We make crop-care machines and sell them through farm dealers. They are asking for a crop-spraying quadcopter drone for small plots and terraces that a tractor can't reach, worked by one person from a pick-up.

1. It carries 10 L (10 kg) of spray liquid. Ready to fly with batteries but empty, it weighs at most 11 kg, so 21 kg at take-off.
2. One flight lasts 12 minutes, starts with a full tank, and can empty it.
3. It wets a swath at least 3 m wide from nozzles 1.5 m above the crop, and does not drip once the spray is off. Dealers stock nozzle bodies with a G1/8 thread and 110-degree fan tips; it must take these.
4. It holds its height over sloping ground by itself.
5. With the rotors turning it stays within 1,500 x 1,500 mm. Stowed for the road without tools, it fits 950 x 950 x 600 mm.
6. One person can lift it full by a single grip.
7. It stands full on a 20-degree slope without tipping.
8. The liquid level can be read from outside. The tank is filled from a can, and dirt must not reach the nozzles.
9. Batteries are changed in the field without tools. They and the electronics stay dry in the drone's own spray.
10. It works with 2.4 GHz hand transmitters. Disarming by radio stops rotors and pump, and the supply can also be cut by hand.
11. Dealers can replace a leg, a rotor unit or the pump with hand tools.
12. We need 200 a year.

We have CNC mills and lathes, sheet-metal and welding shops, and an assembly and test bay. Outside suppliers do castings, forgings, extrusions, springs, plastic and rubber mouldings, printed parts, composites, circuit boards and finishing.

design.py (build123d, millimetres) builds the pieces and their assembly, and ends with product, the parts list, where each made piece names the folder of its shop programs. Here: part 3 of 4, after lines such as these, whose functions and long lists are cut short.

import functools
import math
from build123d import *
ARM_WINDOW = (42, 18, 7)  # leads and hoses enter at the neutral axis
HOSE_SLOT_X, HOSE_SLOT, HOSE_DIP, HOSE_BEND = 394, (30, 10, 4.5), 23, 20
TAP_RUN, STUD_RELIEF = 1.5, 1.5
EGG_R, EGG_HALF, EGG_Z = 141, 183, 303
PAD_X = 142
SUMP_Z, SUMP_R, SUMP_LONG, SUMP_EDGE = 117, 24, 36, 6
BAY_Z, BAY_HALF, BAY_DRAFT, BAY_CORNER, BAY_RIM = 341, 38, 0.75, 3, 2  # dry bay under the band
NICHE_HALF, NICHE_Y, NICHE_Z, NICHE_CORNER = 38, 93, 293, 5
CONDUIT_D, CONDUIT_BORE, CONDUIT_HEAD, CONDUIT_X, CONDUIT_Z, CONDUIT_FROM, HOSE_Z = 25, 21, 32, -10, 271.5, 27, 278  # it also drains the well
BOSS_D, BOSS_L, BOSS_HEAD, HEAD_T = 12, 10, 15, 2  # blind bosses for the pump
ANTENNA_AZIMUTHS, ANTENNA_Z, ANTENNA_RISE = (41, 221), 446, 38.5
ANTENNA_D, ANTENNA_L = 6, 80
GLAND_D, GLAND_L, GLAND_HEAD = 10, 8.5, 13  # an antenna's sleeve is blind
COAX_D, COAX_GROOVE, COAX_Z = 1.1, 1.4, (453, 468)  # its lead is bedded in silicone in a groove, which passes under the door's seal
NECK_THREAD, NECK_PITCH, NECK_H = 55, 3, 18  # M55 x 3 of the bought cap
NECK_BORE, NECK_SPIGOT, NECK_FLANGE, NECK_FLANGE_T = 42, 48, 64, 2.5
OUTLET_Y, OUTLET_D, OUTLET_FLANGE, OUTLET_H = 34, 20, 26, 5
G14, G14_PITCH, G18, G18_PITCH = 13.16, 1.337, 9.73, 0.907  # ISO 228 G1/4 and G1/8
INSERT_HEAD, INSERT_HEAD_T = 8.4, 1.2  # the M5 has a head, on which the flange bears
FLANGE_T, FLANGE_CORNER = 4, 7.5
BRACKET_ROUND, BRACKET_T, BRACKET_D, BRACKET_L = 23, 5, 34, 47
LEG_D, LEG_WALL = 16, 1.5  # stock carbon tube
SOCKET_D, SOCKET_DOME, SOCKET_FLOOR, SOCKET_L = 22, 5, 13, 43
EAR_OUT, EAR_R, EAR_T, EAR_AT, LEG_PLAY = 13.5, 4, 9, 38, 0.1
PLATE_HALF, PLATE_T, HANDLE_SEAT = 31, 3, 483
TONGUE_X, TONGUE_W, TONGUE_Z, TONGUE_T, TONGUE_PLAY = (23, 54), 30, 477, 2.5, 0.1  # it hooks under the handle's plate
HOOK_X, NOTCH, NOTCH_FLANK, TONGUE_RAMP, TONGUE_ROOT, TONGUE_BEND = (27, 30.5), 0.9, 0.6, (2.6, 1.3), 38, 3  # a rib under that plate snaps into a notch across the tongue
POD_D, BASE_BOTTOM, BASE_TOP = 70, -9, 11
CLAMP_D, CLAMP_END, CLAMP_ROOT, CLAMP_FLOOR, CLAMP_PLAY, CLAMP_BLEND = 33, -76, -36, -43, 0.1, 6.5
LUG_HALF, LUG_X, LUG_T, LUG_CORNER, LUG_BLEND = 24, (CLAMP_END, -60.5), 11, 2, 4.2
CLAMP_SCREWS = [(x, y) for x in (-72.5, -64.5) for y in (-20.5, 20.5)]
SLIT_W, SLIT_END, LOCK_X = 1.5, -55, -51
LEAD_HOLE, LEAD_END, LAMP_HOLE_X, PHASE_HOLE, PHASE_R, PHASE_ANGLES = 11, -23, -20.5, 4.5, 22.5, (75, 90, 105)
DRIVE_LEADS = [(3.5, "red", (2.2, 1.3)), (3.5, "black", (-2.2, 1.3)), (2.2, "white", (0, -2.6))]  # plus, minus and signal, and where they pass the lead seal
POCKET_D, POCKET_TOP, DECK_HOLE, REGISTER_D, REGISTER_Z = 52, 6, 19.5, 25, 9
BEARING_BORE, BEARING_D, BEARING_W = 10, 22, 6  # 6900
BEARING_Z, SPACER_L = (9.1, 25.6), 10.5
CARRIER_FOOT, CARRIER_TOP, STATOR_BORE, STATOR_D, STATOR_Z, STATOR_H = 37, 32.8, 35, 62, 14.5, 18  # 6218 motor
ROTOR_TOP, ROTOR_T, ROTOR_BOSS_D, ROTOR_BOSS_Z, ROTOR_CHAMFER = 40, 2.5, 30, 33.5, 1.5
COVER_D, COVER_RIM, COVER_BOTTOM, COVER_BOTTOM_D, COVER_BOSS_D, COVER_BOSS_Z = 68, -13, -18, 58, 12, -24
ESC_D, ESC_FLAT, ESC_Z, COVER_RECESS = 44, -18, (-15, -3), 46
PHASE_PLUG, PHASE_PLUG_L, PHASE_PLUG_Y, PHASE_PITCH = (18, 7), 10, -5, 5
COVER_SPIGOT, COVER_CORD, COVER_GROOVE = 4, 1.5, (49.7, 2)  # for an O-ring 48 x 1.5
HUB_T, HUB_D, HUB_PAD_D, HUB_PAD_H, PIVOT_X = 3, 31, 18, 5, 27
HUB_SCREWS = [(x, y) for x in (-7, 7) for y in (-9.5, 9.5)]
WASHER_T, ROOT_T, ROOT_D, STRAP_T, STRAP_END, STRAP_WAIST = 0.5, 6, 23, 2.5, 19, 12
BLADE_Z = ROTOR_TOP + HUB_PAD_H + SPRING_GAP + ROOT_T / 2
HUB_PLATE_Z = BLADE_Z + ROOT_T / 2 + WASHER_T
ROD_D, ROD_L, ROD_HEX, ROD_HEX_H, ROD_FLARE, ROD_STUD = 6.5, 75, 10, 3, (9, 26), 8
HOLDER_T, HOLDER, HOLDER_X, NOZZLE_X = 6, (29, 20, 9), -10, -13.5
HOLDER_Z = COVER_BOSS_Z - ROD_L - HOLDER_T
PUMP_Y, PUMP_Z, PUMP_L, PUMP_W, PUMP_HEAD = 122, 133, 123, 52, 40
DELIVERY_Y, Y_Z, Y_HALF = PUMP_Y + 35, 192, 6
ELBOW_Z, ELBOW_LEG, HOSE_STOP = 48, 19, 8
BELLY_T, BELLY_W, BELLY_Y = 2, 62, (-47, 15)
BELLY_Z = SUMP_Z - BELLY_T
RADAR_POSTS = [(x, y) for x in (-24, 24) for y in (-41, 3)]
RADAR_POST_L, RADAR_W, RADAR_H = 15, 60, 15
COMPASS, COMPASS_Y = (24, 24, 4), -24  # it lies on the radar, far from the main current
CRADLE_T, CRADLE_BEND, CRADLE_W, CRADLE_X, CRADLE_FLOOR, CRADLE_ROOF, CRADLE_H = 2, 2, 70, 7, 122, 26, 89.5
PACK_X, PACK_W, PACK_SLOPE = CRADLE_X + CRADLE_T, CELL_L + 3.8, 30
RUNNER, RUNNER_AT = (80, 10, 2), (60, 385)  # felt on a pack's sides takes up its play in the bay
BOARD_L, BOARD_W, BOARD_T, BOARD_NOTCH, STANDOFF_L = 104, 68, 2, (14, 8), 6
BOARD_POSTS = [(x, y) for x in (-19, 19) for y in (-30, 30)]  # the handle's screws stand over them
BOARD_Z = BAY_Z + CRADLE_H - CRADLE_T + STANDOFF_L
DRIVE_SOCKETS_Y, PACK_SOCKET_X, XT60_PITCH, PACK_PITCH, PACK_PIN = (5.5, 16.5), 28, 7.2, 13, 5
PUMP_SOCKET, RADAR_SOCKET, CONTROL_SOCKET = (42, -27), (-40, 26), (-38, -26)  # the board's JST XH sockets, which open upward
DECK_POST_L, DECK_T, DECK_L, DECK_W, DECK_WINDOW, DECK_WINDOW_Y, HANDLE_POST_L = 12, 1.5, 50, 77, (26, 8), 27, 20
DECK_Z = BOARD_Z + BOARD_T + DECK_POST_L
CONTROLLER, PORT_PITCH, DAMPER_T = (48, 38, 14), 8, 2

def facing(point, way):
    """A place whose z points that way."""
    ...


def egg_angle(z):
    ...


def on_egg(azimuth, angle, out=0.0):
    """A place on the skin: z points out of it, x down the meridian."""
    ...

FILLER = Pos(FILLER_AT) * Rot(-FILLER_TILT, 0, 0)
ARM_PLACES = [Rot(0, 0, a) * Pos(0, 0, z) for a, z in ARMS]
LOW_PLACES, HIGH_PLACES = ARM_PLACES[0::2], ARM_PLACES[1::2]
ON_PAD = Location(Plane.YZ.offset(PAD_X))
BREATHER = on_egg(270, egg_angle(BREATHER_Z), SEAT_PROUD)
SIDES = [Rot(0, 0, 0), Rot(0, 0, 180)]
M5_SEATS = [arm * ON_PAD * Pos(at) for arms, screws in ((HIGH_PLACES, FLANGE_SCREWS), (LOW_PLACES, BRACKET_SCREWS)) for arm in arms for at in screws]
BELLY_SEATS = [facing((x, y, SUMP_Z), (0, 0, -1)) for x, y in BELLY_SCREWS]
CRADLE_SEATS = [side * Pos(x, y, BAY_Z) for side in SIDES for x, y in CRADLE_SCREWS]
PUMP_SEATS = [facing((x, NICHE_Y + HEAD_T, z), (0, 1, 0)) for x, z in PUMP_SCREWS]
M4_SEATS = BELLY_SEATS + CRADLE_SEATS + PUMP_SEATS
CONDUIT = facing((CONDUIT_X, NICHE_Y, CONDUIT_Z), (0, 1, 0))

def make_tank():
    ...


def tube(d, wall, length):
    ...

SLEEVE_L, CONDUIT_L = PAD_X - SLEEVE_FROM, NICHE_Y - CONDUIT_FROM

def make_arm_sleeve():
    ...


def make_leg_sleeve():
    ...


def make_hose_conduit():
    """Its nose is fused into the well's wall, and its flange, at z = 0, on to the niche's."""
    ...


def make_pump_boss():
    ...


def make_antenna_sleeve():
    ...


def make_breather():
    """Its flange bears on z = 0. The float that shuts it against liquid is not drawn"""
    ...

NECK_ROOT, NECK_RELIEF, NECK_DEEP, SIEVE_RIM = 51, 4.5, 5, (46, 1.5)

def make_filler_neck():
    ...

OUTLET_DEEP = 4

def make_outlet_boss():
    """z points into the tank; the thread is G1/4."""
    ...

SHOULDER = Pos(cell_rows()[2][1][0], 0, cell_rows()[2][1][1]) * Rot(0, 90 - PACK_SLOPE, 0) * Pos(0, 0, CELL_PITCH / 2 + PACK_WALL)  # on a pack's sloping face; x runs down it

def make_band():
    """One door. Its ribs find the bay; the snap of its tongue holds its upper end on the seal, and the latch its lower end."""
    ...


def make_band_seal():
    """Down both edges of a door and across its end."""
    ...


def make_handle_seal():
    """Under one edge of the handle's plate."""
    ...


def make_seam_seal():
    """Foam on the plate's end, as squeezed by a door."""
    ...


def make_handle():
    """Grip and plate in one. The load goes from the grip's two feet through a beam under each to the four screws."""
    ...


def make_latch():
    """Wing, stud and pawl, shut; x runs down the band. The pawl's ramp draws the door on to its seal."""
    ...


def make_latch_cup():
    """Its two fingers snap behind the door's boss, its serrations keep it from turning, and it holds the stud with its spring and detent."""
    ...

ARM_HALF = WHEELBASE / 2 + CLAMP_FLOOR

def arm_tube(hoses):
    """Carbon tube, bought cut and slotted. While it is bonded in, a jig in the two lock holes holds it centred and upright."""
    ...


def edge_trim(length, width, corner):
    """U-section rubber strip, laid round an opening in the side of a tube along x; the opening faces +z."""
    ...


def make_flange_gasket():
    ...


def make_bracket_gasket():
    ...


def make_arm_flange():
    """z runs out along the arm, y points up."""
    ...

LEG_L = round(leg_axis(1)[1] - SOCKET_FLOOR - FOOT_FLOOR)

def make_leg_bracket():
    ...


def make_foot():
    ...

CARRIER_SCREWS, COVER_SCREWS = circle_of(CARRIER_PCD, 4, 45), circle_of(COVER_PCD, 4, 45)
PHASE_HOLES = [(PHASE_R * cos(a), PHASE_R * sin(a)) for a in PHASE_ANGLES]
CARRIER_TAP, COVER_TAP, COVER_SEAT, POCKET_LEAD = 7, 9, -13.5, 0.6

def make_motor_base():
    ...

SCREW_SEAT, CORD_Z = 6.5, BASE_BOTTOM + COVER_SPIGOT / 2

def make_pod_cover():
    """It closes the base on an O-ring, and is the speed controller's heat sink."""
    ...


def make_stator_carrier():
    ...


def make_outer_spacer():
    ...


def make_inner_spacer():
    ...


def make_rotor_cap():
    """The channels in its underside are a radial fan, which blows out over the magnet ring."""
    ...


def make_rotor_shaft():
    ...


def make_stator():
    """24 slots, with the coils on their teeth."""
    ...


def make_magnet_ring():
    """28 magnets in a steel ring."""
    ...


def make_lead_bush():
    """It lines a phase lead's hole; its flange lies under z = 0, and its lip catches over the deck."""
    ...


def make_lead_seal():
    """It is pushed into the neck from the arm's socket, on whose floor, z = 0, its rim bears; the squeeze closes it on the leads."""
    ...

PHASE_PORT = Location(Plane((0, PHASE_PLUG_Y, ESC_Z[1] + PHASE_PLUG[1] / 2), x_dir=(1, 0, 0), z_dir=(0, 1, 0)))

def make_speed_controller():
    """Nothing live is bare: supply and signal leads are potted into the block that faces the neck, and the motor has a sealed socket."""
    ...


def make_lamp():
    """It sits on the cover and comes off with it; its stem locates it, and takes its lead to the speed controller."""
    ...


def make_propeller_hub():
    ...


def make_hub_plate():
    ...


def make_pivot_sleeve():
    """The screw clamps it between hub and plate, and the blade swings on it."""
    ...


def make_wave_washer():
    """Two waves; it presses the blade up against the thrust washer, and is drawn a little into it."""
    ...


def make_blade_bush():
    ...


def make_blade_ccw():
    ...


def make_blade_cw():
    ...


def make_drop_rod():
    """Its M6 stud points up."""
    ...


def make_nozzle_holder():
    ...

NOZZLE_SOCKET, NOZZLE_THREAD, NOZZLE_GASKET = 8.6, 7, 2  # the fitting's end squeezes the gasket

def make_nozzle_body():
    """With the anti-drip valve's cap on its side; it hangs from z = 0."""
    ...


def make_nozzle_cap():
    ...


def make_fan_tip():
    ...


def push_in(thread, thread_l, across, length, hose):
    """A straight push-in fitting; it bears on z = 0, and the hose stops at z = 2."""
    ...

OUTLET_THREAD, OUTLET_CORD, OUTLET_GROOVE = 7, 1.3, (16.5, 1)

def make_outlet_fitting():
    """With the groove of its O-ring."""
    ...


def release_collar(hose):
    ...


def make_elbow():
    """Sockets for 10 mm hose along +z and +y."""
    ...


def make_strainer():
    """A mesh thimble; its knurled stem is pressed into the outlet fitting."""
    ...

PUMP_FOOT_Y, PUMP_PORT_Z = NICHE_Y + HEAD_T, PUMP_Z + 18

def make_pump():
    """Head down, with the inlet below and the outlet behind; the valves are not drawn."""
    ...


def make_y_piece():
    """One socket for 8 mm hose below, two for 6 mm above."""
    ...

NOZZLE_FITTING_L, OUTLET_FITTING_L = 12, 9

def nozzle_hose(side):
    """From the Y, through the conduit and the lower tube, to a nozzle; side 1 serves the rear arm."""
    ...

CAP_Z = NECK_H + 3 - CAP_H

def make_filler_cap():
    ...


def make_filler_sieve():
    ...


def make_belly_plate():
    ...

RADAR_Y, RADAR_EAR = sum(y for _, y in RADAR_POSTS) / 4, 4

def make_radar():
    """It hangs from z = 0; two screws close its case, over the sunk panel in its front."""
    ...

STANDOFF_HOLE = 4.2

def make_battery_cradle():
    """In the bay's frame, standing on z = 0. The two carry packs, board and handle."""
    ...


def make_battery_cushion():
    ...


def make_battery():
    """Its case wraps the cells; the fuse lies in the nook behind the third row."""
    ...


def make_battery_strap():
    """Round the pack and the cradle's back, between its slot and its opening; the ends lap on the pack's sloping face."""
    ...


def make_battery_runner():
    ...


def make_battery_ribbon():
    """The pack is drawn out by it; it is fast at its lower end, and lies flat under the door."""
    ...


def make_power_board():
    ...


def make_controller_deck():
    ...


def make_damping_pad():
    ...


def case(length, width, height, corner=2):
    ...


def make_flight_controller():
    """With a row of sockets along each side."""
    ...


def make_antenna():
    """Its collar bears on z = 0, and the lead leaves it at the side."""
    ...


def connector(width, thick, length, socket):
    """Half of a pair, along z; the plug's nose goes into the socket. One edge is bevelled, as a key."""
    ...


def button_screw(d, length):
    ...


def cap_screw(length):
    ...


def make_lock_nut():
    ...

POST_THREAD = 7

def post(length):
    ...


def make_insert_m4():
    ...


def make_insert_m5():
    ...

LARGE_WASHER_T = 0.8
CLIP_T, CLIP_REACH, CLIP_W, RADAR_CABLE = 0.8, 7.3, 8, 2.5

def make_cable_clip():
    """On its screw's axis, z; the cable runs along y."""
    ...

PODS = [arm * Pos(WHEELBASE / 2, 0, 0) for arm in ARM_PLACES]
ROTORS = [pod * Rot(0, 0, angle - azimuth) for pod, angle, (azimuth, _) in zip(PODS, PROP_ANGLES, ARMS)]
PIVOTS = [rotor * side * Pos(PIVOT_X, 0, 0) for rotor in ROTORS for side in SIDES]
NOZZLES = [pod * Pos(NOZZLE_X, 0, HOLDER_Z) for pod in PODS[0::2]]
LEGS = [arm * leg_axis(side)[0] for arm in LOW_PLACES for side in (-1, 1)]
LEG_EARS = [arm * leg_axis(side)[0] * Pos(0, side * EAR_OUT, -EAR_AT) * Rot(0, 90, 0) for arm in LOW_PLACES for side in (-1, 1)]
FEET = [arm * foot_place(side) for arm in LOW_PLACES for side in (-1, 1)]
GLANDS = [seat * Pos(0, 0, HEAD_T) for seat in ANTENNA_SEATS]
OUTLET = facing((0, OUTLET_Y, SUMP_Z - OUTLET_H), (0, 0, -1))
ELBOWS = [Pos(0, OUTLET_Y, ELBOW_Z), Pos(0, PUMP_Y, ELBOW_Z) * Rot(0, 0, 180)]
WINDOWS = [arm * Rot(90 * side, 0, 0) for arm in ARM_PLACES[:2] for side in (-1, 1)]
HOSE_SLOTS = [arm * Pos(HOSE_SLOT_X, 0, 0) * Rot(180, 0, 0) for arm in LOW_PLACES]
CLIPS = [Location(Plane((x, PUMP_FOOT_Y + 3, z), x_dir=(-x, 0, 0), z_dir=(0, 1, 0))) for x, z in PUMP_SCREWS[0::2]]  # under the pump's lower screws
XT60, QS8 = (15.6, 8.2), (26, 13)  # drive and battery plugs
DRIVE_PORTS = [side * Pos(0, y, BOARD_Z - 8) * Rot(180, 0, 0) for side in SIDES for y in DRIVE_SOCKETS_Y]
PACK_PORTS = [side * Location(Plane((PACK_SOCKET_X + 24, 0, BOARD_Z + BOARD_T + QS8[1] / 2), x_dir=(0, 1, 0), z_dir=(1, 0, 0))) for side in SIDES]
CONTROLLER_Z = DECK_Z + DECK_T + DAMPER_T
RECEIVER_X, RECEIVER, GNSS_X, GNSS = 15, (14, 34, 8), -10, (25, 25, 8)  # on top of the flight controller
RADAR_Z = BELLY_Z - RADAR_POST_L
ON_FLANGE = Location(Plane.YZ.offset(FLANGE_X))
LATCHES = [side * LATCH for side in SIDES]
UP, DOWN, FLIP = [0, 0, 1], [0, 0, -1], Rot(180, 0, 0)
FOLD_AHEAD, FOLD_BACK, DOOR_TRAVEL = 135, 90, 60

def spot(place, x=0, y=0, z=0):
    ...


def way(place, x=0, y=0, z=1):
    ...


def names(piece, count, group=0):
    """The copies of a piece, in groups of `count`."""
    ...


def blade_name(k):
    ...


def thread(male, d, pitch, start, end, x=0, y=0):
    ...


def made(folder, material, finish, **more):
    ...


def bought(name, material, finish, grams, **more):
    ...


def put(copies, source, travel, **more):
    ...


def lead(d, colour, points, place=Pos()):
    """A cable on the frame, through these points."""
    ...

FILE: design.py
def harness():
    cables = []
    plug_end, header, port, board = BOARD_Z - 20, CONTROLLER_Z + CONTROLLER[2] / 2, CONTROLLER[1] / 2 - 1.5, BOARD_Z + BOARD_T

    def from_port(x, lane, side=1):
        """Out of the flight controller, and down through the deck's window and the board's notch."""
        return [(x, side * port, header), (x * 0.9, side * 25, header - 1.5), (lane, side * 28.5, DECK_Z), (lane, side * 28.5, BOARD_Z), (lane, side * 28.5, plug_end - 8)]

    # for each of a drive's leads: (place across the plug, place in the well's mouth, through the tube's window in the arm's frame, in the tube)
    to_low = [(-3.6, (-0.5, 19.5), [(-14, -15.5, 26), (-9, -17, 13), (0, -13, 4.5), (12, -3, 4)], (0, 4)),
              (3.6, (1, 24), [(-17.5, -18, 26), (-12, -20.5, 13), (-1, -19, 5), (8, -12, 4.3), (20, -5.5, 4)], (-4.5, 4)),
              (0, (1, 27.5), [(-19.5, -20.5, 26), (-13, -24, 14), (0, -22.5, 6), (13, -13.5, 4), (24, -8.5, 3)], (-8.5, 3))]
    to_high = [(-3.6, (5, 19), [(-8, 17.5, 12), (0, 13, 3), (14, 4, 2)], (2, 2)),
               (3.6, (5, 23.5), [(-11, 21, 10), (-2, 17, -1), (14, 6, -3)], (2, -2.5)),
               (0, (5, 27.5), [(-14, 24, 10), (-2, 21, -3), (18, 9, -1)], (6, 0))]
    for side, low, high in ((SIDES[0], 2, 3), (SIDES[1], 0, 1)):
        for k, wires, socket_y, hand in ((low, to_low, DRIVE_SOCKETS_Y[1], -1), (high, to_high, DRIVE_SOCKETS_Y[0], 1)):
            for (d, colour, neck), (pole, (x, y), window, lane) in zip(DRIVE_LEADS, wires):
                start = [(pole, socket_y, plug_end), (pole, socket_y, plug_end - 8)] if pole else from_port(hand * PORT_PITCH, hand * 4)
                drop = [spot(side, *p) for p in (*start, (x, y, BAY_Z + 20), (x, y, BAY_Z))]
                run = [(45, *lane), (60, *lane), (HOSE_SLOT_X + 10, *lane), (HOSE_SLOT_X + 25, *lane), (ARM_HALF - 12, *neck), (ARM_HALF - 4, *neck)]
                cables.append(lead(d, colour, drop + [spot(ARM_PLACES[k], *p) for p in window + run] + [spot(PODS[k], u, *neck) for u in (-POCKET_D / 2, ESC_FLAT)]))
    for pod in PODS:
        for pole, (u, v) in zip((1, 0, -1), PHASE_HOLES):
            x, y, z = spot(PHASE_PORT, pole * PHASE_PITCH, 0, PHASE_PLUG_L)
            cables.append(lead(3.2, "black", [(x, y, z), (u, v - 8, z - 1), (u, v - 0.8, POCKET_TOP - 3.5), (u, v, POCKET_TOP - 1), (u, v, BASE_TOP + 1), (u, v, STATOR_Z - 2)], pod))
        cables.append(lead(1.2, "white", [(LAMP_HOLE_X, 0, ESC_Z[0]), (LAMP_HOLE_X, 0, ESC_Z[0] + 2), (ESC_FLAT, 0, ESC_Z[0] + 5)], pod))
    for side in SIDES:
        top = board + QS8[1] / 2
        for colour, s in (("red", -1), ("black", 1)):
            slope = [spot(SHOULDER, x, s * 14, z) for x, z in ((-12, 3.6), (12, 3.6), (20, 1.5))]
            cables.append(lead(6.5, colour, [(PACK_SOCKET_X + 38, s * PACK_PITCH / 2, top), (73, s * 7.5, top - 2), (84, s * 11, top - 10), (96.5, s * 14, top - 17), *slope], side))
    # pump, radar and compass: down the channel between the cradles, round the tubes in the well, and out through the conduit
    socket = board + 7
    (px, py), (rx, ry), (cx, cy) = PUMP_SOCKET, RADAR_SOCKET, CONTROL_SOCKET

    def conduit(x, z):
        return [(CONDUIT_X + x, y, CONDUIT_Z + z) for y in (CONDUIT_FROM - 1, CONDUIT_FROM + 8, CONDUIT_FROM + 20, NICHE_Y - 8, NICHE_Y + HEAD_T)]

    cables.append(lead(3, "black", [(px, py, socket), (px - 3, py + 1, socket + 7), (px - 13, py + 4, socket + 3), (16, -24, socket - 1), (7, -32, socket - 1), (0, -32, BOARD_Z), (0, -32, 405), (4, -32, 390), (5, -27, 372), (4, -12, 362), (3, -1, 350),
                                    (-5, 0, 341), (-16, -1, 334), (-24, -3, 320), (-24, 3, 302), (-21, 9, 283), (-16, 14, 271), (-8, 19, 268), *conduit(4, -3.5), (-2, NICHE_Y + 14, CONDUIT_Z - 2), (6, PUMP_Y - 4, CONDUIT_Z - 6), (8, PUMP_Y, PUMP_Z + PUMP_L)]))
    left, right = ([(math.copysign(35.3, at.position.X), 100, 235), *[spot(at, -CLIP_REACH, math.copysign(1, -at.position.X) * y, RADAR_CABLE / 2 + CLIP_T) for y in (-12, 0, 10)],
                    *[(math.copysign(x, at.position.X), y, z) for x, y, z in ((35.3, 97, 168), (33, 79, 146), (29, 45, 122))]] for at in CLIPS)
    cables.append(lead(RADAR_CABLE, "black", [(rx, ry, socket), (rx + 3, ry - 1, socket + 7), (rx + 12, ry - 3, socket + 3), (-16, 24, socket - 1), (-7, 32, socket - 1), (0, 32, BOARD_Z), (0, 32, 405), (-4, 32, 390), (-5, 27, 372), (-4.5, 12, 362), (-4, 3, 353),
                                      (-7, -4, 339), (-17, -6, 333), (-27, -5, 320), (-27, 1, 302), (-25, 11, 283), *conduit(-4.5, -3), (-21, 100, 266), (-33, 98, 257), *left,
                                      (-22, 22, 100), (-18, RADAR_Y + RADAR_W / 2, RADAR_Z - 2.5)]))
    cables.append(lead(RADAR_CABLE, "black", [*from_port(0, 0), (-5, 22, 390), (-4.4, 8, 372), (-1, 1, 353), (-5, -8, 341), (-15, -10, 333), (-25, -8, 318), (-26, -2, 301), (-24, 10, 279), *conduit(0, -6), (-5, 101, 263), (12, 100, 260), (30, 99, 254),
                                              *right, (20, 20, 106), (8, 0, RADAR_Z + 2), (4, COMPASS_Y + COMPASS[1] / 2, RADAR_Z + 2)]))
    # round the flight controller
    roof, end = CONTROLLER_Z + CONTROLLER[2] + 3, 2 * PORT_PITCH
    cables.append(lead(2.5, "black", [(cx, cy, socket), (cx + 1, cy, socket + 9), (-27, -24, header), (-end - 2, -23, header), (-end, -port, header)]))
    cables.append(lead(1.8, "black", [(RECEIVER_X - 4, RECEIVER[1] / 2, roof), (RECEIVER_X - 3, 23, roof - 3), (RECEIVER_X - 1, 23.5, header + 1), (end, port, header)]))
    cables.append(lead(1.8, "black", [(GNSS_X, GNSS[1] / 2, roof), (GNSS_X - 1, 21, roof - 1), (-end + 3, 24, header + 3), (-end, port, header)]))
    coax = [[(41, 35, 463), (36, 28, 464), (30, 20, roof), (RECEIVER_X + RECEIVER[0] / 2, 12, roof)],
            [(-41, -35.5, 463), (-34, -35, 460), (-24, -37, 460), (-6, -36.5, 466), (6, -23, roof), (RECEIVER_X, -RECEIVER[1] / 2, roof + 1)]]
    for at, azimuth, inside in zip(GLANDS, ANTENNA_AZIMUTHS, coax):
        bedded = [spot(on_egg(azimuth, egg_angle(z), -COAX_GROOVE / 2)) for z in (COAX_Z[0] + 2, 459, 462, 465)]
        cables.append(lead(COAX_D, "black", [spot(at, -ANTENNA_D / 2 - 2, 0, 1.5), spot(at, -GLAND_HEAD / 2 - 2, 0, 0), *bedded, *inside]))
    return cables


if __name__ == "__main__":
    foot, leg = make_foot(), tube(LEG_D, LEG_WALL, LEG_L)
    arm_sleeve, leg_sleeve, pump_boss, gland, antenna = make_arm_sleeve(), make_leg_sleeve(), make_pump_boss(), make_antenna_sleeve(), make_antenna()
    door, seal, plate_seal, seam_seal, latch, latch_cup = make_band(), make_band_seal(), make_handle_seal(), make_seam_seal(), make_latch(), make_latch_cup()
    flange, bracket, flange_gasket, bracket_gasket = make_arm_flange(), make_leg_bracket(), make_flange_gasket(), make_bracket_gasket()
    base, cover, carrier, stator, esc, lamp = make_motor_base(), make_pod_cover(), make_stator_carrier(), make_stator(), make_speed_controller(), make_lamp()
    cap, ring, shaft, outer_spacer, inner_spacer = make_rotor_cap(), make_magnet_ring(), make_rotor_shaft(), make_outer_spacer(), make_inner_spacer()
    outer_ring, inner_ring, end_washer, lead_bush = tube(BEARING_D, 3.8, BEARING_W), tube(13.8, 1.9, BEARING_W), tube(12, 3.85, 1), make_lead_bush()
    lead_seal, cover_ring, phase_plug = make_lead_seal(), Torus((COVER_GROOVE[0] + COVER_CORD) / 2, COVER_CORD / 2), connector(*PHASE_PLUG, PHASE_PLUG_L, False)
    hub, hub_plate, cw, ccw, bush, pivot = make_propeller_hub(), make_hub_plate(), make_blade_cw(), make_blade_ccw(), make_blade_bush(), make_pivot_sleeve()
    washer, wave_washer, small_washer = tube(18, 4.9, WASHER_T), make_wave_washer(), tube(9, 2.9, LARGE_WASHER_T)
    window_trim, slot_trim, nozzle_gasket = edge_trim(*ARM_WINDOW), edge_trim(*HOSE_SLOT), tube(9, 2, NOZZLE_GASKET)
    rod, holder, nozzle, nozzle_cap, tip, elbow = make_drop_rod(), make_nozzle_holder(), make_nozzle_body(), make_nozzle_cap(), make_fan_tip(), make_elbow()
    nozzle_fitting, small_collar, collar = push_in(G18, HOLDER_T + NOZZLE_THREAD, 12, NOZZLE_FITTING_L, 6), release_collar(6), release_collar(10)
    cradle, cushion, battery, ribbon, runner, strap = make_battery_cradle(), make_battery_cushion(), make_battery(), make_battery_ribbon(), make_battery_runner(), make_battery_strap()
    standoff, deck_post, handle_post, radar_post = tube(STANDOFF_HOLE, 0.6, STANDOFF_L), post(DECK_POST_L), post(HANDLE_POST_L), tube(5, 1, RADAR_POST_L)
    drive_socket, drive_plug, pack_socket, pack_plug = connector(*XT60, 8, True), connector(*XT60, 12, False), connector(*QS8, 24, True), connector(*QS8, 14, False)
    m4_insert, m5_insert, lock_nut, clip = make_insert_m4(), make_insert_m5(), make_lock_nut(), make_cable_clip()
    m3x6, m3x8, m3x10, m3x12, m3x20, m4x10, m4x14, m5x14 = (button_screw(*size) for size in ((3, 6), (3, 8), (3, 10), (3, 12), (3, 20), (4, 10), (4, 14), (5, 14)))
    cap8, cap14, cap16 = cap_screw(8), cap_screw(14), cap_screw(16)
    fitting_z, elbow_stop = SUMP_Z - OUTLET_H - 2, ELBOW_Z + HOSE_STOP

    assembly = Compound(children=[
        Pos() * make_tank(),  # Tank-1
        *[arm * ON_PAD * arm_sleeve for arm in HIGH_PLACES],  # Arm sleeve
        *[arm * ON_PAD * leg_sleeve for arm in LOW_PLACES],  # Leg sleeve
        CONDUIT * make_hose_conduit(),  # Hose conduit-1
        *[at * pump_boss for at in PUMP_SEATS],  # Pump boss
        BREATHER * make_breather(),  # Breather-1
        *[at * gland for at in GLANDS],  # Antenna sleeve
        *[at * antenna for at in GLANDS],  # Antenna
        FILLER * make_filler_neck(),  # Filler neck-1
        FILLER * make_filler_sieve(),  # Filler sieve-1
        FILLER * Pos(0, 0, NECK_H - 0.3) * tube(NECK_THREAD - 0.6, 5.5, 1.5),  # Cap gasket-1
        FILLER * make_filler_cap(),  # Filler cap-1
        Pos(0, OUTLET_Y, SUMP_Z) * make_outlet_boss(),  # Outlet boss-1
        *[at * m5_insert for at in M5_SEATS],  # Insert M5
        *[at * m4_insert for at in M4_SEATS],  # Insert M4
        *[side * door for side in SIDES],  # Band
        *[side * seal for side in SIDES],  # Band seal
        Pos() * make_handle(),  # Handle-1
        *[side * plate_seal for side in SIDES],  # Handle seal
        *[side * seam_seal for side in SIDES],  # Seam seal
        *[Pos(x, y, HANDLE_SEAT) * small_washer for x, y in BOARD_POSTS],  # Handle washer
        *[Pos(x, y, HANDLE_SEAT + LARGE_WASHER_T) * m3x20 for x, y in BOARD_POSTS],  # Handle screw, thread lock
        *[at * latch for at in LATCHES],  # Latch
        *[at * latch_cup for at in LATCHES],  # Latch cup
        LOW_PLACES[0] * arm_tube(hoses=True),  # Lower arm tube-1
        HIGH_PLACES[0] * arm_tube(hoses=False),  # Upper arm tube-1
        *[at * window_trim for at in WINDOWS],  # Window trim
        *[at * slot_trim for at in HOSE_SLOTS],  # Slot trim
        *[arm * ON_PAD * flange_gasket for arm in HIGH_PLACES],  # Flange gasket
        *[arm * ON_PAD * bracket_gasket for arm in LOW_PLACES],  # Bracket gasket
        *[arm * ON_FLANGE * flange for arm in HIGH_PLACES],  # Arm flange
        *[arm * bracket for arm in LOW_PLACES],  # Leg bracket
        *[at * Pos(0, 0, INSERT_HEAD_T + (FLANGE_T if k < 10 else BRACKET_T)) * m5x14 for k, at in enumerate(M5_SEATS)],  # Flange screw, thread lock
        *[at * Pos(0, 0, -SOCKET_FLOOR - LEG_L) * leg for at in LEGS],  # Leg
        *[at * Pos(0, 0, EAR_T / 2) * cap14 for at in LEG_EARS],  # Leg screw
        *[at * Pos(0, 0, -EAR_T / 2) * FLIP * lock_nut for at in LEG_EARS],  # Leg nut
        *[at * foot for at in FEET],  # Foot
        *[pod * base for pod in PODS],  # Motor base
        *[pod * Pos(x, y, LUG_T / 2) * cap16 for pod in PODS for x, y in CLAMP_SCREWS],  # Clamp screw
        *[pod * Pos(x, y, -LUG_T / 2) * FLIP * lock_nut for pod in PODS for x, y in CLAMP_SCREWS],  # Clamp nut
        *[pod * Pos(LOCK_X, 0, CLAMP_D / 2) * m3x6 for pod in PODS],  # Lock screw, thread lock
        *[pod * Pos(x, y, POCKET_TOP) * lead_bush for pod in PODS for x, y in PHASE_HOLES],  # Lead bush
        *[pod * carrier for pod in PODS],  # Stator carrier
        *[pod * Pos(x, y, POCKET_TOP) * FLIP * m3x10 for pod in PODS for x, y in CARRIER_SCREWS],  # Carrier screw, thread lock
        *[pod * stator for pod in PODS],  # Motor stator
        *[pod * Pos(0, 0, z) * outer_ring for pod in PODS for z in BEARING_Z],  # Bearing outer ring
        *[pod * Pos(0, 0, BEARING_Z[0] + BEARING_W) * outer_spacer for pod in PODS],  # Outer spacer
        *[pod * esc for pod in PODS],  # Speed controller
        *[pod * PHASE_PORT * phase_plug for pod in PODS],  # Phase plug
        *[pod * Location(Plane.YZ.offset(CLAMP_FLOOR)) * lead_seal for pod in PODS],  # Lead seal
        *[pod * cover for pod in PODS],  # Pod cover
        *[pod * Pos(0, 0, CORD_Z) * cover_ring for pod in PODS],  # Cover O-ring
        *[pod * Pos(x, y, COVER_SEAT) * FLIP * m3x10 for pod in PODS for x, y in COVER_SCREWS],  # Cover screw, thread lock
        *[pod * lamp for pod in PODS],  # Lamp
        *[rotor * Pos(0, 0, z) * inner_ring for rotor in ROTORS for z in BEARING_Z],  # Bearing inner ring
        *[rotor * Pos(0, 0, BEARING_Z[0] + BEARING_W) * inner_spacer for rotor in ROTORS],  # Inner spacer
        *[rotor * shaft for rotor in ROTORS],  # Rotor shaft
        *[rotor * Pos(0, 0, BEARING_Z[0] - 1) * end_washer for rotor in ROTORS],  # Shaft washer
        *[rotor * Pos(0, 0, BEARING_Z[0] - 1) * FLIP * m4x10 for rotor in ROTORS],  # Shaft screw, thread lock
        *[rotor * cap for rotor in ROTORS],  # Rotor cap
        *[rotor * ring for rotor in ROTORS],  # Motor rotor
        *[rotor * Pos(0, 0, ROTOR_TOP) * hub for rotor in ROTORS],  # Propeller hub
        *[rotor * Pos(x, y, ROTOR_TOP + HUB_T) * cap8 for rotor in ROTORS for x, y in HUB_SCREWS],  # Hub screw, thread lock
        *[at * Pos(0, 0, ROTOR_TOP + HUB_PAD_H) * pivot for at in PIVOTS],  # Pivot sleeve
        *[at * Pos(0, 0, ROTOR_TOP + HUB_PAD_H) * wave_washer for at in PIVOTS],  # Wave washer
        *[at * Pos(0, 0, HUB_PLATE_Z - WASHER_T) * washer for at in PIVOTS],  # Pivot washer
        *[at * Pos(0, 0, BLADE_Z) * cw for at in PIVOTS[0:2] + PIVOTS[4:6]],  # Blade CW
        *[at * Pos(0, 0, BLADE_Z) * ccw for at in PIVOTS[2:4] + PIVOTS[6:8]],  # Blade CCW
        *[at * Pos(0, 0, BLADE_Z - ROOT_T / 2) * bush for at in PIVOTS],  # Blade bush
        *[rotor * Pos(0, 0, HUB_PLATE_Z) * hub_plate for rotor in ROTORS],  # Hub plate
        *[at * Pos(0, 0, HUB_PLATE_Z + STRAP_T) * m4x14 for at in PIVOTS],  # Pivot screw, thread lock
        *[pod * Pos(0, 0, COVER_BOSS_Z) * rod for pod in PODS[0::2]],  # Drop rod
        *[pod * Pos(0, 0, HOLDER_Z) * holder for pod in PODS[0::2]],  # Nozzle holder
        *[pod * Pos(0, 0, HOLDER_Z) * FLIP * m3x12 for pod in PODS[0::2]],  # Holder screw, thread lock
        *[at * nozzle for at in NOZZLES],  # Nozzle body
        *[at * tip for at in NOZZLES],  # Nozzle tip
        *[at * nozzle_cap for at in NOZZLES],  # Nozzle cap
        *[at * Pos(0, 0, -NOZZLE_SOCKET) * nozzle_gasket for at in NOZZLES],  # Nozzle gasket
        *[at * Pos(0, 0, HOLDER_T) * nozzle_fitting for at in NOZZLES],  # Nozzle fitting
        *[at * Pos(0, 0, HOLDER_T + NOZZLE_FITTING_L) * small_collar for at in NOZZLES],  # Nozzle collar
        OUTLET * make_outlet_fitting(),  # Outlet fitting-1
        OUTLET * Pos(0, 0, OUTLET_GROOVE[1] / 2) * Torus((G14 + OUTLET_CORD) / 2, OUTLET_CORD / 2),  # Outlet O-ring-1
        OUTLET * Pos(0, 0, OUTLET_FITTING_L) * collar,  # Outlet collar-1
        OUTLET * Pos(0, 0, -OUTLET_THREAD) * FLIP * make_strainer(),  # Strainer-1
        *[at * elbow for at in ELBOWS],  # Elbow
        *[at * leg_of * Pos(0, 0, ELBOW_LEG) * collar for at in ELBOWS for leg_of in (Rot(0, 0, 0), Rot(-90, 0, 0))],  # Elbow collar
        Pos(0, OUTLET_Y, elbow_stop) * tube(10, 1.25, fitting_z - elbow_stop),  # Drain hose-1
        facing((0, OUTLET_Y + HOSE_STOP, ELBOW_Z), (0, 1, 0)) * tube(10, 1.25, PUMP_Y - OUTLET_Y - 2 * HOSE_STOP),  # Cross hose-1
        Pos(0, PUMP_Y, elbow_stop) * tube(10, 1.25, PUMP_Z + 10 - elbow_stop),  # Suction hose-1
        Pos() * make_pump(),  # Pump-1
        *[at * clip for at in CLIPS],  # Cable clip
        *[at * Pos(0, 0, 3 + (0 if k % 2 else CLIP_T)) * m4x10 for k, at in enumerate(PUMP_SEATS)],  # Pump screw, thread lock
        Pos(CONDUIT_X, DELIVERY_Y, PUMP_PORT_Z + 4) * tube(8, 1.25, Y_Z - 3 - PUMP_PORT_Z - 4),  # Delivery hose-1
        Pos(CONDUIT_X, DELIVERY_Y, Y_Z) * make_y_piece(),  # Y piece-1
        Pos() * nozzle_hose(1),  # Rear nozzle hose-1
        Pos() * nozzle_hose(-1),  # Front nozzle hose-1
        Pos(0, 0, BELLY_Z) * make_belly_plate(),  # Belly plate-1
        *[at * Pos(0, 0, BELLY_T) * m4x10 for at in BELLY_SEATS],  # Belly screw, thread lock
        *[Pos(x, y, RADAR_Z) * radar_post for x, y in RADAR_POSTS],  # Radar post
        *[Pos(x, y, BELLY_Z + BELLY_T) * m3x8 for x, y in RADAR_POSTS],  # Post screw, thread lock
        Pos(0, 0, RADAR_Z) * make_radar(),  # Terrain radar-1
        Pos(0, COMPASS_Y, RADAR_Z) * case(*COMPASS),  # Compass-1
        *[Pos(x, y, RADAR_Z - RADAR_EAR) * FLIP * m3x10 for x, y in RADAR_POSTS],  # Radar screw, nylon patch
        *[side * Pos(0, 0, BAY_Z) * cradle for side in SIDES],  # Battery cradle
        *[at * Pos(0, 0, CRADLE_T) * m4x10 for at in CRADLE_SEATS],  # Cradle screw, thread lock
        *[side * Pos(0, 0, BAY_Z + CRADLE_T) * cushion for side in SIDES],  # Battery cushion
        *[side * battery for side in SIDES],  # Battery
        *[side * SHOULDER * ribbon for side in SIDES],  # Battery ribbon
        *[side * strap for side in SIDES],  # Battery strap
        *[side * Pos(RUNNER_AT[0], s * PACK_W / 2, RUNNER_AT[1]) * Rot(-90 * s, 0, 0) * runner for side in SIDES for s in (-1, 1)],  # Battery runner
        *[Pos(x, y, BOARD_Z - STANDOFF_L) * standoff for x, y in BOARD_POSTS],  # Board standoff
        Pos(0, 0, BOARD_Z) * make_power_board(),  # Power board-1
        *[at * drive_socket for at in DRIVE_PORTS],  # Drive socket
        *[at * drive_plug for at in DRIVE_PORTS],  # Drive plug
        *[at * pack_socket for at in PACK_PORTS],  # Battery socket
        *[at * pack_plug for at in PACK_PORTS],  # Battery plug
        *[Pos(x, y, BOARD_Z + BOARD_T) * deck_post for x, y in BOARD_POSTS],  # Deck post, thread lock
        Pos(0, 0, DECK_Z) * make_controller_deck(),  # Controller deck-1
        *[Pos(x, y, DECK_Z + DECK_T) * handle_post for x, y in BOARD_POSTS],  # Handle post, thread lock
        Pos(0, 0, DECK_Z + DECK_T) * make_damping_pad(),  # Damping pad-1
        Pos(0, 0, CONTROLLER_Z) * make_flight_controller(),  # Flight controller-1
        Pos(GNSS_X, 0, CONTROLLER_Z + CONTROLLER[2]) * case(*GNSS),  # Satellite receiver-1
        Pos(RECEIVER_X, 0, CONTROLLER_Z + CONTROLLER[2]) * case(*RECEIVER),  # Radio receiver-1
    ])

    NATURAL, BLACK, ANODISED, CARBON, BLUE = "#e4e2ea plastic", "#1c1c1e plastic", "#19191b paint", "#2c2a2d plastic", "#1c50d0 plastic"
    AL, AL7, SHEET, STEEL = "aluminium 6061-T6", "aluminium 7075-T6", "aluminium 5052-H32", "stainless steel 304"
    MOTOR = "frameless outrunner motor 6218, 24N28P, 180 rpm/V, 50 V 2500 W peak"
    PROPELLER = "folding propeller blades 24 x 8, woven carbon and epoxy, with bronze bushes, balanced in pairs, for 6500 rpm"
    PACK = "made-to-order Li-ion battery pack in a hard case, 6S3P of 21700 tabless cells (4.5 Ah, 60 A), 21.6 V 13.5 Ah, with 200 A fuse, protection, thermistor, balance lead and pull ribbon"
    FASTENER = "snap-in quarter-turn cam latch for a 12 mm hole, brass wing head, acetal cup with two snap fingers, sprung, with detent"
    NOZZLE, ELBOW = "spray nozzle G1/8 with anti-drip valve, cap and 110-025 fan tip", "push-in elbow 10 mm"
    V_STRIP = "self-adhesive EPDM lip seal, V strip 5 x 5 for gaps of 1 to 4"
    SMALL_FITTING, OUTLET_FITTING, CAP = "push-in fitting G1/8 for 6 mm hose, long thread", "push-in fitting G1/4 with NBR O-ring, for 10 mm hose", "vented tank cap M55 x 3 with gasket"

    def hose(size, grams):
        return bought(f"polyurethane hose {size}", "TPU", "#e6e6e2 plastic", grams, flexible=True, tube=float(size.split()[0]))

    def spacer(length, grams):
        return bought(f"hexagon spacer M3 x {length}, male-female", "brass", "brass", grams, threads=[thread(True, 3, 0.5, 0, -POST_THREAD), thread(False, 3, 0.5, length, length - POST_THREAD)])

    def screw(name):
        return {"bought": name, "finish": "stainless steel"}

    def drive_steps(i):
        """One drive, built on the bench."""
        n = i + 1
        (low_out, high_out), (low_in, high_in) = names("Bearing outer ring", 2, i), names("Bearing inner ring", 2, i)
        return [
            {"put": [f"Stator carrier-{n}"]}, put([high_out, high_in], DOWN, 30), put([f"Outer spacer-{n}", f"Inner spacer-{n}"], DOWN, 25), put([low_out, low_in], DOWN, 15),
            put(f"Motor stator-{n}", UP, 25), put(f"Motor base-{n}", DOWN, 35), put(names("Carrier screw, thread lock", 4, i), DOWN, 30), *[put(bush, DOWN, 25) for bush in names("Lead bush", 3, i)],
            {"group": f"rotor {n}", "steps": [{"put": [f"Rotor cap-{n}"]}, put(f"Rotor shaft-{n}", UP, 35), put(f"Motor rotor-{n}", DOWN, 30)]},
            put(f"@rotor {n}", UP, 35), put(f"Shaft washer-{n}", DOWN, 25), put(f"Shaft screw, thread lock-{n}", DOWN, 35), *cover_steps(i),
        ]

    def cover_steps(i):
        """The motor is plugged in, and the speed controller's leads are pushed out through the neck, before the cover goes up; the lead seal slides home along them."""
        n = i + 1
        return [{"group": f"cover {n}", "steps": [{"put": [f"Pod cover-{n}"]}, put(f"Cover O-ring-{n}", UP, 6), put(f"Speed controller-{n}", UP, 15), put(f"Lamp-{n}", DOWN, 15), put(f"Phase plug-{n}", way(PODS[i] * PHASE_PORT), 8)]},
                put(f"@cover {n}", DOWN, 25), put(names("Cover screw, thread lock", 4, i), DOWN, 20), put(f"Lead seal-{n}", way(PODS[i], x=-1, z=0), 45)]

    def propeller_steps(i):
        return [put(f"Propeller hub-{i + 1}", UP, 10), put(names("Hub screw, thread lock", 4, i), UP, 15), put(names("Pivot sleeve", 2, i), UP, 10), put(names("Wave washer", 2, i), UP, 10),
                *[put([blade_name(k), f"Blade bush-{k + 1}"], UP, 30) for k in (2 * i, 2 * i + 1)], put(names("Pivot washer", 2, i), UP, 10), put(f"Hub plate-{i + 1}", UP, 10), put(names("Pivot screw, thread lock", 2, i), UP, 20)]

    def each(piece, places, travel, first=0, z=1):
        """Copies that each come in along their own axis."""
        return [put(f"{piece}-{first + k + 1}", way(at, z=z), travel) for k, at in enumerate(places)]

    outward = [way(arm, x=1, z=0) for arm in ARM_PLACES]
    tubes = ["Lower arm tube-1", "Upper arm tube-1"]
    sleeves, ends = ["Leg sleeve-1", "Arm sleeve-1", "Leg sleeve-2", "Arm sleeve-2"], [way(side, x=1, z=0) for side in SIDES]
    order = [
        {"put": ["Tank-1"]},
        *[put(sleeve, out, SLEEVE_L + 5) for sleeve, out in zip(sleeves, outward)], put("Hose conduit-1", [0, 1, 0], 120), put(names("Pump boss", 4), [0, 1, 0], 60),
        put("Breather-1", way(BREATHER), 15), *each("Antenna sleeve", GLANDS, 15), put("Filler neck-1", way(FILLER), 15), put("Outlet boss-1", DOWN, 15),
        *each("Insert M5", M5_SEATS, 15), *each("Insert M4", M4_SEATS, 15),
        *[step for k in (0, 1) for step in ({"group": f"tube {k + 1}", "steps": [{"put": [tubes[k]]}, *each("Window trim", WINDOWS[2 * k:2 * k + 2], 15, 2 * k)]}, put(f"@tube {k + 1}", outward[k], ARM_HALF + PAD_X + 5))],
        *[put(f"{piece}-{i // 2 + 1}", outward[i], ARM_HALF - PAD_X + 5) for i in range(4) for piece in (("Bracket gasket", "Leg bracket"), ("Flange gasket", "Arm flange"))[i % 2]],
        *each("Flange screw, thread lock", M5_SEATS, 18), *each("Slot trim", HOSE_SLOTS, 8),
        *each("Leg", LEGS, 40, z=-1), *each("Leg screw", LEG_EARS, 20), *each("Leg nut", LEG_EARS, 8, z=-1), *each("Foot", FEET, 30, z=-1),
        # a drive's leads are drawn through the arm and up the well before it is pushed on; their plugs are fitted over the bay
        *[step for i in range(4) for step in ({"group": f"drive {i + 1}", "steps": drive_steps(i)}, put(f"@drive {i + 1}", outward[i], 50))],
        put(names("Clamp screw", 16), UP, 30), put(names("Clamp nut", 16), DOWN, 10), put(names("Lock screw, thread lock", 4), UP, 15),
        {"group": "belly", "steps": [{"put": ["Belly plate-1"]}, put(names("Radar post", 4), DOWN, 10), put(names("Post screw, thread lock", 4), UP, 12)]},
        put("@belly", DOWN, 20), put(names("Belly screw, thread lock", 4), DOWN, 30),
        {"group": "radar", "steps": [{"put": ["Terrain radar-1"]}, put("Compass-1", UP, 10)]}, put("@radar", DOWN, 20), put(names("Radar screw, nylon patch", 4), DOWN, 25),
        {"group": "outlet", "steps": [{"put": ["Outlet fitting-1", "Outlet collar-1", "Outlet O-ring-1"]}, put("Strainer-1", UP, 10)]}, put("@outlet", DOWN, 40),
        put("Pump-1", [0, 1, 0], 70), put(names("Cable clip", 2), [0, 1, 0], 60), put(names("Pump screw, thread lock", 4), [0, 1, 0], 60),
        {"group": "suction", "steps": [{"put": ["Elbow-1", *names("Elbow collar", 2)]}, put("Cross hose-1", [0, 1, 0], 20), put(["Elbow-2", *names("Elbow collar", 2, 1)], [0, 1, 0], 20), put(["Drain hose-1", "Suction hose-1"], UP, 20)]},
        put("@suction", DOWN, 20), put("Delivery hose-1", UP, 15), put("Y piece-1", UP, 15),
        put(names("Drop rod", 2), DOWN, 10), put(names("Nozzle holder", 2), DOWN, 10), put(names("Holder screw, thread lock", 2), DOWN, 15),
        *[step for n in (1, 2) for step in (
            put([f"Nozzle fitting-{n}", f"Nozzle collar-{n}"], UP, 15),
            {"group": f"nozzle {n}", "steps": [{"put": [f"Nozzle body-{n}", f"Nozzle tip-{n}", f"Nozzle cap-{n}"]}, put(f"Nozzle gasket-{n}", UP, 12)]}, put(f"@nozzle {n}", DOWN, 20))],
        {"put": ["Rear nozzle hose-1"], "in_place": "threaded"}, {"put": ["Front nozzle hose-1"], "in_place": "threaded"},
        # the leads stand up out of the well; the cradles close in on them from both ends, and the board comes down with the drives plugged in
        *[step for k in (0, 1) for step in (
            {"group": f"cradle {k + 1}", "steps": [{"put": [f"Battery cradle-{k + 1}"]}, put(names("Board standoff", 2, 1 - k), DOWN, 10)]}, put(f"@cradle {k + 1}", ends[k], EGG_R))],
        put(names("Cradle screw, thread lock", 6), UP, 20), put(names("Battery cushion", 2), UP, 5),
        {"group": "board", "steps": [{"put": ["Power board-1"]}, put(names("Drive socket", 4), DOWN, 10), put(names("Battery socket", 2), UP, 10), put(names("Drive plug", 4), DOWN, 15)]},
        put("@board", UP, 80), put(names("Deck post, thread lock", 4), UP, 50), *each("Antenna", GLANDS, 15),
        {"group": "avionics", "steps": [{"put": ["Controller deck-1"]}, put("Damping pad-1", UP, 10), put("Flight controller-1", UP, 10), put(["Satellite receiver-1", "Radio receiver-1"], UP, 10)]},
        put("@avionics", UP, 50), put(names("Handle post, thread lock", 4), UP, 40),
        {"group": "handle", "steps": [{"put": ["Handle-1"]}, put(names("Handle seal", 2), DOWN, 20), *[put(foam, end, 5) for foam, end in zip(names("Seam seal", 2), ends)]]},
        put("@handle", UP, 30), put(names("Handle washer", 4), UP, 12), put(names("Handle screw, thread lock", 4), UP, 25),
        *[step for n, end, at in zip((1, 2), ends, LATCHES) for step in (
            {"group": f"pack {n}", "steps": [{"put": [f"Battery-{n}", f"Battery ribbon-{n}"]}, *[put(felt, way(SIDES[n - 1], y=s, z=0), 5) for felt, s in zip(names("Battery runner", 2, n - 1), (-1, 1))]]},
            put(f"@pack {n}", end, 130), {"put": [f"Battery strap-{n}"], "in_place": "tied"}, put(f"Battery plug-{n}", end, 15),
            {"group": f"door {n}", "steps": [{"put": [f"Band-{n}"]}, put(f"Band seal-{n}", ends[2 - n], 30)]},
            put(f"@door {n}", end, DOOR_TRAVEL), put([f"Latch-{n}", f"Latch cup-{n}"], end, 20, turn={"at": spot(at), "axis": end, "angle": 90}))],
        put("Filler sieve-1", way(FILLER), 45), put(["Filler cap-1", "Cap gasket-1"], way(FILLER), 20),
        *[step for i in range(4) for step in propeller_steps(i)],
    ]

    # "weld": sleeves and conduit are socket-fused, without turning. A stepped heater at 260 C melts both holes and both lands; the drilling jig's ram, which holds the
    #   finished sleeve by its insert holes, pushes it in to a stop. They are drawn as turned, and their oversize becomes the bead.
    #   Bosses, antenna sleeves, neck and breather each have one flange, which is spun on to a moulded flat. The tank is then tested under water at 0.2 bar.
    joins = [["Tank-1", piece, "weld"] for piece in (*sleeves, *names("Pump boss", 4), *names("Antenna sleeve", 2), "Hose conduit-1", "Breather-1", "Filler neck-1", "Outlet boss-1")]
    hosts = [f"Arm sleeve-{k // 5 + 1}" for k in range(10)] + [f"Leg sleeve-{k // 3 + 1}" for k in range(6)] + ["Tank-1"] * len(BELLY_SEATS + CRADLE_SEATS) + names("Pump boss", 4)
    joins += [[insert, host, "press"] for insert, host in zip(names("Insert M5", len(M5_SEATS)) + names("Insert M4", len(M4_SEATS)), hosts)]
    # "press": the inserts are pressed in hot, and the plastic flows into their knurls
    # "press": hoses are held by the collets of their push-in fittings, plugs by their sprung contacts, antennas and lead bushes by their barbs, lead seals by their squeeze
    # "press": the bearing rings have light fits, and are shut in between shoulders and spacers
    # "glue": seals, cushions, runners, pad, compass and receivers come self-adhesive; the speed controllers lie on heat-conducting adhesive
    # "glue": the arm tubes are abraded, and bonded into their flanges and brackets with toughened epoxy; glass beads in it keep the carbon off the metal
    joins += [[f"{piece}-{n}", arm, "glue"] for piece, arm in zip(("Leg bracket", "Arm flange"), tubes) for n in (1, 2)]
    for n in (1, 2):
        joins += [[f"Antenna-{n}", f"Antenna sleeve-{n}", "press"], [f"Band seal-{n}", f"Band-{n}", "glue"], [f"Latch cup-{n}", f"Band-{n}", "snap"], [f"Battery ribbon-{n}", f"Battery-{n}", "glue"],
                  [f"Handle seal-{n}", "Handle-1", "glue"], [f"Seam seal-{n}", "Handle-1", "glue"], *[[felt, f"Battery-{n}", "glue"] for felt in names("Battery runner", 2, n - 1)],
                  [f"Battery cushion-{n}", f"Battery cradle-{n}", "glue"], [f"Battery-{n}", f"Battery cushion-{n}", "rests"], [f"Battery strap-{n}", f"Battery-{n}", "tie"], [f"Battery strap-{n}", f"Battery cradle-{n}", "tie"],
                  [f"Battery socket-{n}", "Power board-1", "solder"], [f"Battery plug-{n}", f"Battery socket-{n}", "press"],
                  [f"Elbow-{n}", "Cross hose-1", "press"], [("Rear", "Front")[n - 1] + " nozzle hose-1", f"Nozzle fitting-{n}", "press"], [("Rear", "Front")[n - 1] + " nozzle hose-1", "Y piece-1", "press"]]
    for i in range(4):
        n = i + 1
        joins += [[f"Leg-{n}", f"Leg bracket-{i // 2 + 1}", "clamp"], [f"Foot-{n}", f"Leg-{n}", "press"], [f"Motor base-{n}", tubes[i % 2], "clamp"],
                  [f"Motor stator-{n}", f"Stator carrier-{n}", "glue"], [f"Motor rotor-{n}", f"Rotor cap-{n}", "glue"], [f"Rotor shaft-{n}", f"Rotor cap-{n}", "press"],
                  [f"Speed controller-{n}", f"Pod cover-{n}", "glue"], [f"Lamp-{n}", f"Pod cover-{n}", "glue"], [f"Phase plug-{n}", f"Speed controller-{n}", "press"], [f"Lead seal-{n}", f"Motor base-{n}", "press"],
                  [f"Drive socket-{n}", "Power board-1", "solder"], [f"Drive plug-{n}", f"Drive socket-{n}", "press"], [f"Board standoff-{n}", f"Battery cradle-{2 - i // 2}", "press"]]
        joins += [[bush, f"Motor base-{n}", "press"] for bush in names("Lead bush", 3, i)]
        joins += [[outer, f"Stator carrier-{n}", "press"] for outer in names("Bearing outer ring", 2, i)] + [[inner, f"Rotor shaft-{n}", "press"] for inner in names("Bearing inner ring", 2, i)]
    joins += [[trim, tubes[k // 2], "glue"] for k, trim in enumerate(names("Window trim", 4))] + [[trim, tubes[0], "glue"] for trim in names("Slot trim", 2)]
    joins += [["Strainer-1", "Outlet fitting-1", "press"], ["Drain hose-1", "Outlet fitting-1", "press"], ["Drain hose-1", "Elbow-1", "press"], ["Suction hose-1", "Elbow-2", "press"], ["Suction hose-1", "Pump-1", "press"],
              ["Delivery hose-1", "Pump-1", "press"], ["Delivery hose-1", "Y piece-1", "press"],
              ["Damping pad-1", "Controller deck-1", "glue"], ["Flight controller-1", "Damping pad-1", "glue"], ["Satellite receiver-1", "Flight controller-1", "glue"], ["Radio receiver-1", "Flight controller-1", "glue"],
              ["Compass-1", "Terrain radar-1", "glue"]]

    bodies, joints, limbs = {"frame": ["Tank-1"]}, [], []
    for i, pod in enumerate(PODS):
        rotor = f"rotor {i + 1}"
        turning = {"Bearing inner ring": 2, "Inner spacer": 1, "Rotor shaft": 1, "Shaft washer": 1, "Shaft screw, thread lock": 1, "Rotor cap": 1, "Motor rotor": 1,
                   "Propeller hub": 1, "Hub screw, thread lock": 4, "Pivot sleeve": 2, "Wave washer": 2, "Pivot washer": 2, "Hub plate": 1, "Pivot screw, thread lock": 2}
        bodies[rotor] = [copy for piece, count in turning.items() for copy in names(piece, count, i)]
        sense = UP if i % 2 else DOWN  # a positive turn lifts
        joints.append({"name": rotor, "type": "hinge", "on": "frame", "moves": rotor, "at": spot(pod, z=STATOR_Z), "axis": sense})
        for k in (2 * i, 2 * i + 1):
            bodies[f"blade {k + 1}"] = [blade_name(k), f"Blade bush-{k + 1}"]
            joints.append({"name": f"fold {k + 1}", "type": "hinge", "on": rotor, "moves": f"blade {k + 1}", "at": spot(PIVOTS[k], z=BLADE_Z), "axis": sense,
                           "range": [-FOLD_BACK, FOLD_AHEAD], "holds_by": [f"Wave washer-{k + 1}", blade_name(k)]})  # in flight the spin holds it out
    for n, end, at in zip((1, 2), ends, LATCHES):
        door, latch, tongue = f"door {n}", f"latch {n}", f"tongue {n}"
        bodies[door], bodies[latch] = [f"Band-{n}", f"Band seal-{n}", f"Latch cup-{n}"], [f"Latch-{n}"]
        limbs.append({"name": tongue, "of": f"Band-{n}", "box": [[TONGUE_X[0] - 1, -TONGUE_W / 2 - 1, TONGUE_Z - TONGUE_T - 1], [TONGUE_ROOT, TONGUE_W / 2 + 1, TONGUE_Z + 0.5]],
                      "at": spot(SIDES[n - 1], TONGUE_ROOT, 0, TONGUE_Z - TONGUE_T / 2), "axis": way(SIDES[n - 1], y=-1, z=0), "range": [0, TONGUE_BEND]})
        joints += [{"name": door, "type": "slide", "on": "frame", "moves": door, "at": spot(at), "axis": end, "range": [0, DOOR_TRAVEL], "comes_out": True, "after": {latch: 90, tongue: TONGUE_BEND}, "holds_by": [f"Latch-{n}", f"Battery cradle-{n}"]},
                   {"name": latch, "type": "hinge", "on": door, "moves": latch, "at": spot(at), "axis": end, "range": [0, 90], "holds_by": [f"Latch cup-{n}", f"Latch-{n}"]}]

    def spin(degrees, seconds):
        return {"move": {f"rotor {n}": degrees for n in (1, 2, 3, 4)}, "seconds": seconds, "steady": True}

    product = {
        "name": "ZB10L-4 agricultural spraying quadcopter drone",
        "yearly": 200,
        "pieces": {
            "Tank": made("tank", "HDPE", NATURAL),
            "Arm sleeve": made("arm_sleeve", "HDPE", NATURAL),
            "Leg sleeve": made("leg_sleeve", "HDPE", NATURAL),
            "Pump boss": made("pump_boss", "HDPE", NATURAL),
            "Hose conduit": made("hose_conduit", "HDPE", NATURAL),
            "Antenna sleeve": made("antenna_sleeve", "HDPE", BLACK),
            "Filler neck": made("filler_neck", "HDPE", NATURAL, threads=[thread(True, NECK_THREAD, NECK_PITCH, NECK_H, NECK_FLANGE_T + NECK_RELIEF)]),
            "Outlet boss": made("outlet_boss", "HDPE", NATURAL, threads=[thread(False, G14, G14_PITCH, -OUTLET_H, OUTLET_DEEP)]),
            "Band": made("band", "ASA", BLACK),
            "Handle": made("handle", "PA12", "#242426 plastic"),
            "Flange gasket": made("flange_gasket", "rubber EPDM", "black rubber"),
            "Bracket gasket": made("bracket_gasket", "rubber EPDM", "black rubber"),
            "Arm flange": made("arm_flange", AL, ANODISED),
            "Leg bracket": made("leg_bracket", "aluminium A356", "#1c1c1e paint"),
            "Foot": made("foot", "rubber EPDM", "black rubber"),
            "Motor base": made("motor_base", AL, ANODISED),
            "Pod cover": made("pod_cover", AL, ANODISED, threads=[thread(False, 6, 1, COVER_BOSS_Z, ESC_Z[0])]),
            "Stator carrier": made("stator_carrier", AL, "aluminium"),
            "Outer spacer": made("outer_spacer", AL, "aluminium"),
            "Inner spacer": made("inner_spacer", "stainless steel 303", "stainless steel"),
            "Rotor shaft": made("rotor_shaft", "stainless steel 303", "stainless steel"),
            "Rotor cap": made("rotor_cap", AL, ANODISED),
            "Propeller hub": made("propeller_hub", AL7, ANODISED),
            "Hub plate": made("hub_plate", AL7, ANODISED),
            "Pivot sleeve": made("pivot_sleeve", "stainless steel 303", "stainless steel"),
            "Drop rod": made("drop_rod", AL7, ANODISED, threads=[thread(True, 6, 1, ROD_STUD, STUD_RELIEF)]),  # set with thread locker
            "Nozzle holder": made("nozzle_holder", AL, ANODISED),
            "Belly plate": made("belly_plate", SHEET, ANODISED),
            "Battery cradle": made("battery_cradle", SHEET, "aluminium"),
            "Battery cushion": made("battery_cushion", "foam", "dark grey plastic"),
            "Power board": made("power_board", "FR4", "green paint"),
            "Controller deck": made("controller_deck", SHEET, ANODISED),
            "Damping pad": made("damping_pad", "foam", "dark grey plastic"),
            "Lower arm tube": bought("carbon fibre tube 28 x 24 x 914, cut and slotted", "carbon fibre", CARBON, 225),
            "Upper arm tube": bought("carbon fibre tube 28 x 24 x 914, cut and windowed", "carbon fibre", CARBON, 227),
            "Leg": bought(f"carbon fibre tube 16 x 13 x {LEG_L}", "carbon fibre", CARBON, 32),
            "Blade CW": bought(PROPELLER, "carbon fibre", CARBON, 32),
            "Blade CCW": bought(PROPELLER, "carbon fibre", CARBON, 32),
            "Blade bush": bought(PROPELLER, "phosphor bronze", "phosphor bronze", 1.8),
            "Motor stator": bought(MOTOR, "copper", "copper", 280),
            "Motor rotor": bought(MOTOR, "steel", "#141416 paint", 88),
            "Bearing outer ring": {"bought": "BEARING 6900"},  # sealed on both sides; balls and seals are not drawn
            "Bearing inner ring": {"bought": "BEARING 6900"},
            "Speed controller": bought("potted sensorless motor driver (ESC) 12S 60 A, current limit set to 55 A, IP67, with potted leads of 900 mm, sealed motor socket, PWM input and a 5 V 0.3 A lamp output", "aluminium", BLACK, 62),
            "Phase plug": bought("sealed three-pole plug, keyed, 3.5 mm contacts, 60 A, IP67", "brass", "black plastic", 4),
            "Lead seal": bought("silicone sealing insert for an 11 mm bore, three holes, with rim", "silicone", "black rubber", 1),
            "Cover O-ring": bought("O-ring 48 x 1.5, NBR 70", "rubber NBR", "black rubber", 0.3),
            "Breather": bought("weld-on tank breather with float valve, HDPE, for a 10 mm hole", "HDPE", NATURAL, 1.5),
            "Window trim": bought("EPDM edging, U section for 2 mm, 120 long", "rubber EPDM", "black rubber", 0.6),
            "Slot trim": bought("EPDM edging, U section for 2 mm, 70 long", "rubber EPDM", "black rubber", 0.4),
            "Cable clip": bought("P-clip for 2.5 mm cable, M4, stainless", STEEL, "stainless steel", 0.8),
            "Lead bush": bought("silicone grommet 3.4 x 4.5 x 5", "silicone", "black rubber", 0.1),
            "Lamp": bought("sealed LED navigation lamp 5 V 1 W", "PC", "clear", 5),
            "Battery": bought(PACK, "lithium-ion", "#30343c plastic", 1400),
            "Battery ribbon": bought(PACK, "fabric", "#b02820 plastic", 1),
            "Battery strap": bought("self-gripping hook-and-loop strap 16 x 400", "fabric", BLACK, 3),
            "Battery runner": bought("self-adhesive felt tape 10 x 2, 80 long", "felt", "dark grey plastic", 0.4),
            "Battery socket": bought("QS8 board connector, 8 mm contacts, 120 A, 250 A peak", "brass", "black plastic", 16),
            "Battery plug": bought("QS8-S anti-spark plug, 8 mm contacts, 120 A, 250 A peak", "brass", "black plastic", 16),
            "Latch": bought(FASTENER, "brass", "brass", 6),
            "Latch cup": bought(FASTENER, "acetal (POM)", BLACK, 1),
            "Drive socket": bought("Amass XT60-F board connector 60 A", "brass", "yellow plastic", 4),
            "Drive plug": bought("Amass XT60-M plug 60 A", "brass", "yellow plastic", 4),
            "Flight controller": bought("cased flight controller 5 V 2 W with IMU, barometer and sensor ports limited to 0.2 A", "aluminium", "aluminium", 48),
            "Satellite receiver": bought("GNSS receiver 5 V 0.5 W, self-adhesive", "ABS", "white plastic", 14),
            "Compass": bought("potted three-axis magnetometer 5 V 0.05 W, self-adhesive", "ABS", BLACK, 4),
            "Radio receiver": bought("2.4 GHz radio receiver 5 V 0.5 W, two antenna ports", "ABS", BLACK, 10),
            "Antenna": bought("2.4 GHz rod antenna, push-in, with a 1.13 coaxial lead at its side", "TPE", BLACK, 7),
            "Terrain radar": bought("24 GHz terrain-following radar altimeter 9 to 60 V 1.5 W IP67", "ASA", "#262422 plastic", 75),
            "Pump": bought("brushless diaphragm pump 36 to 54 V 60 W, 5 L/min, 3.5 bar, IP67, PWM input", "PA6", BLACK, 388),
            "Filler cap": bought(CAP, "PP", BLACK, 17, threads=[thread(False, NECK_THREAD, NECK_PITCH, CAP_Z, NECK_H)]),
            "Cap gasket": bought(CAP, "rubber EPDM", "black rubber", 1),
            "Filler sieve": bought("filler sieve basket 42 mm", "PP", "white plastic", 5),
            "Strainer": bought("suction strainer thimble, 50 mesh, stainless, knurled 8 mm stem", STEEL, "stainless steel", 3),
            "Outlet fitting": bought(OUTLET_FITTING, "brass", "brass", 18, threads=[thread(True, G14, G14_PITCH, 0, -OUTLET_THREAD)]),
            "Outlet O-ring": bought(OUTLET_FITTING, "rubber NBR", "black rubber", 0.1),
            "Outlet collar": bought(OUTLET_FITTING, "acetal (POM)", BLUE, 0.4),
            "Elbow": bought(ELBOW, "PBT", BLACK, 9),
            "Elbow collar": bought(ELBOW, "acetal (POM)", BLUE, 0.4),
            "Y piece": bought("push-in Y 8 mm to 2 x 6 mm", "PBT", BLACK, 10),
            "Nozzle fitting": bought(SMALL_FITTING, "brass", "brass", 13, threads=[thread(True, G18, G18_PITCH, 0, -HOLDER_T - NOZZLE_THREAD)]),
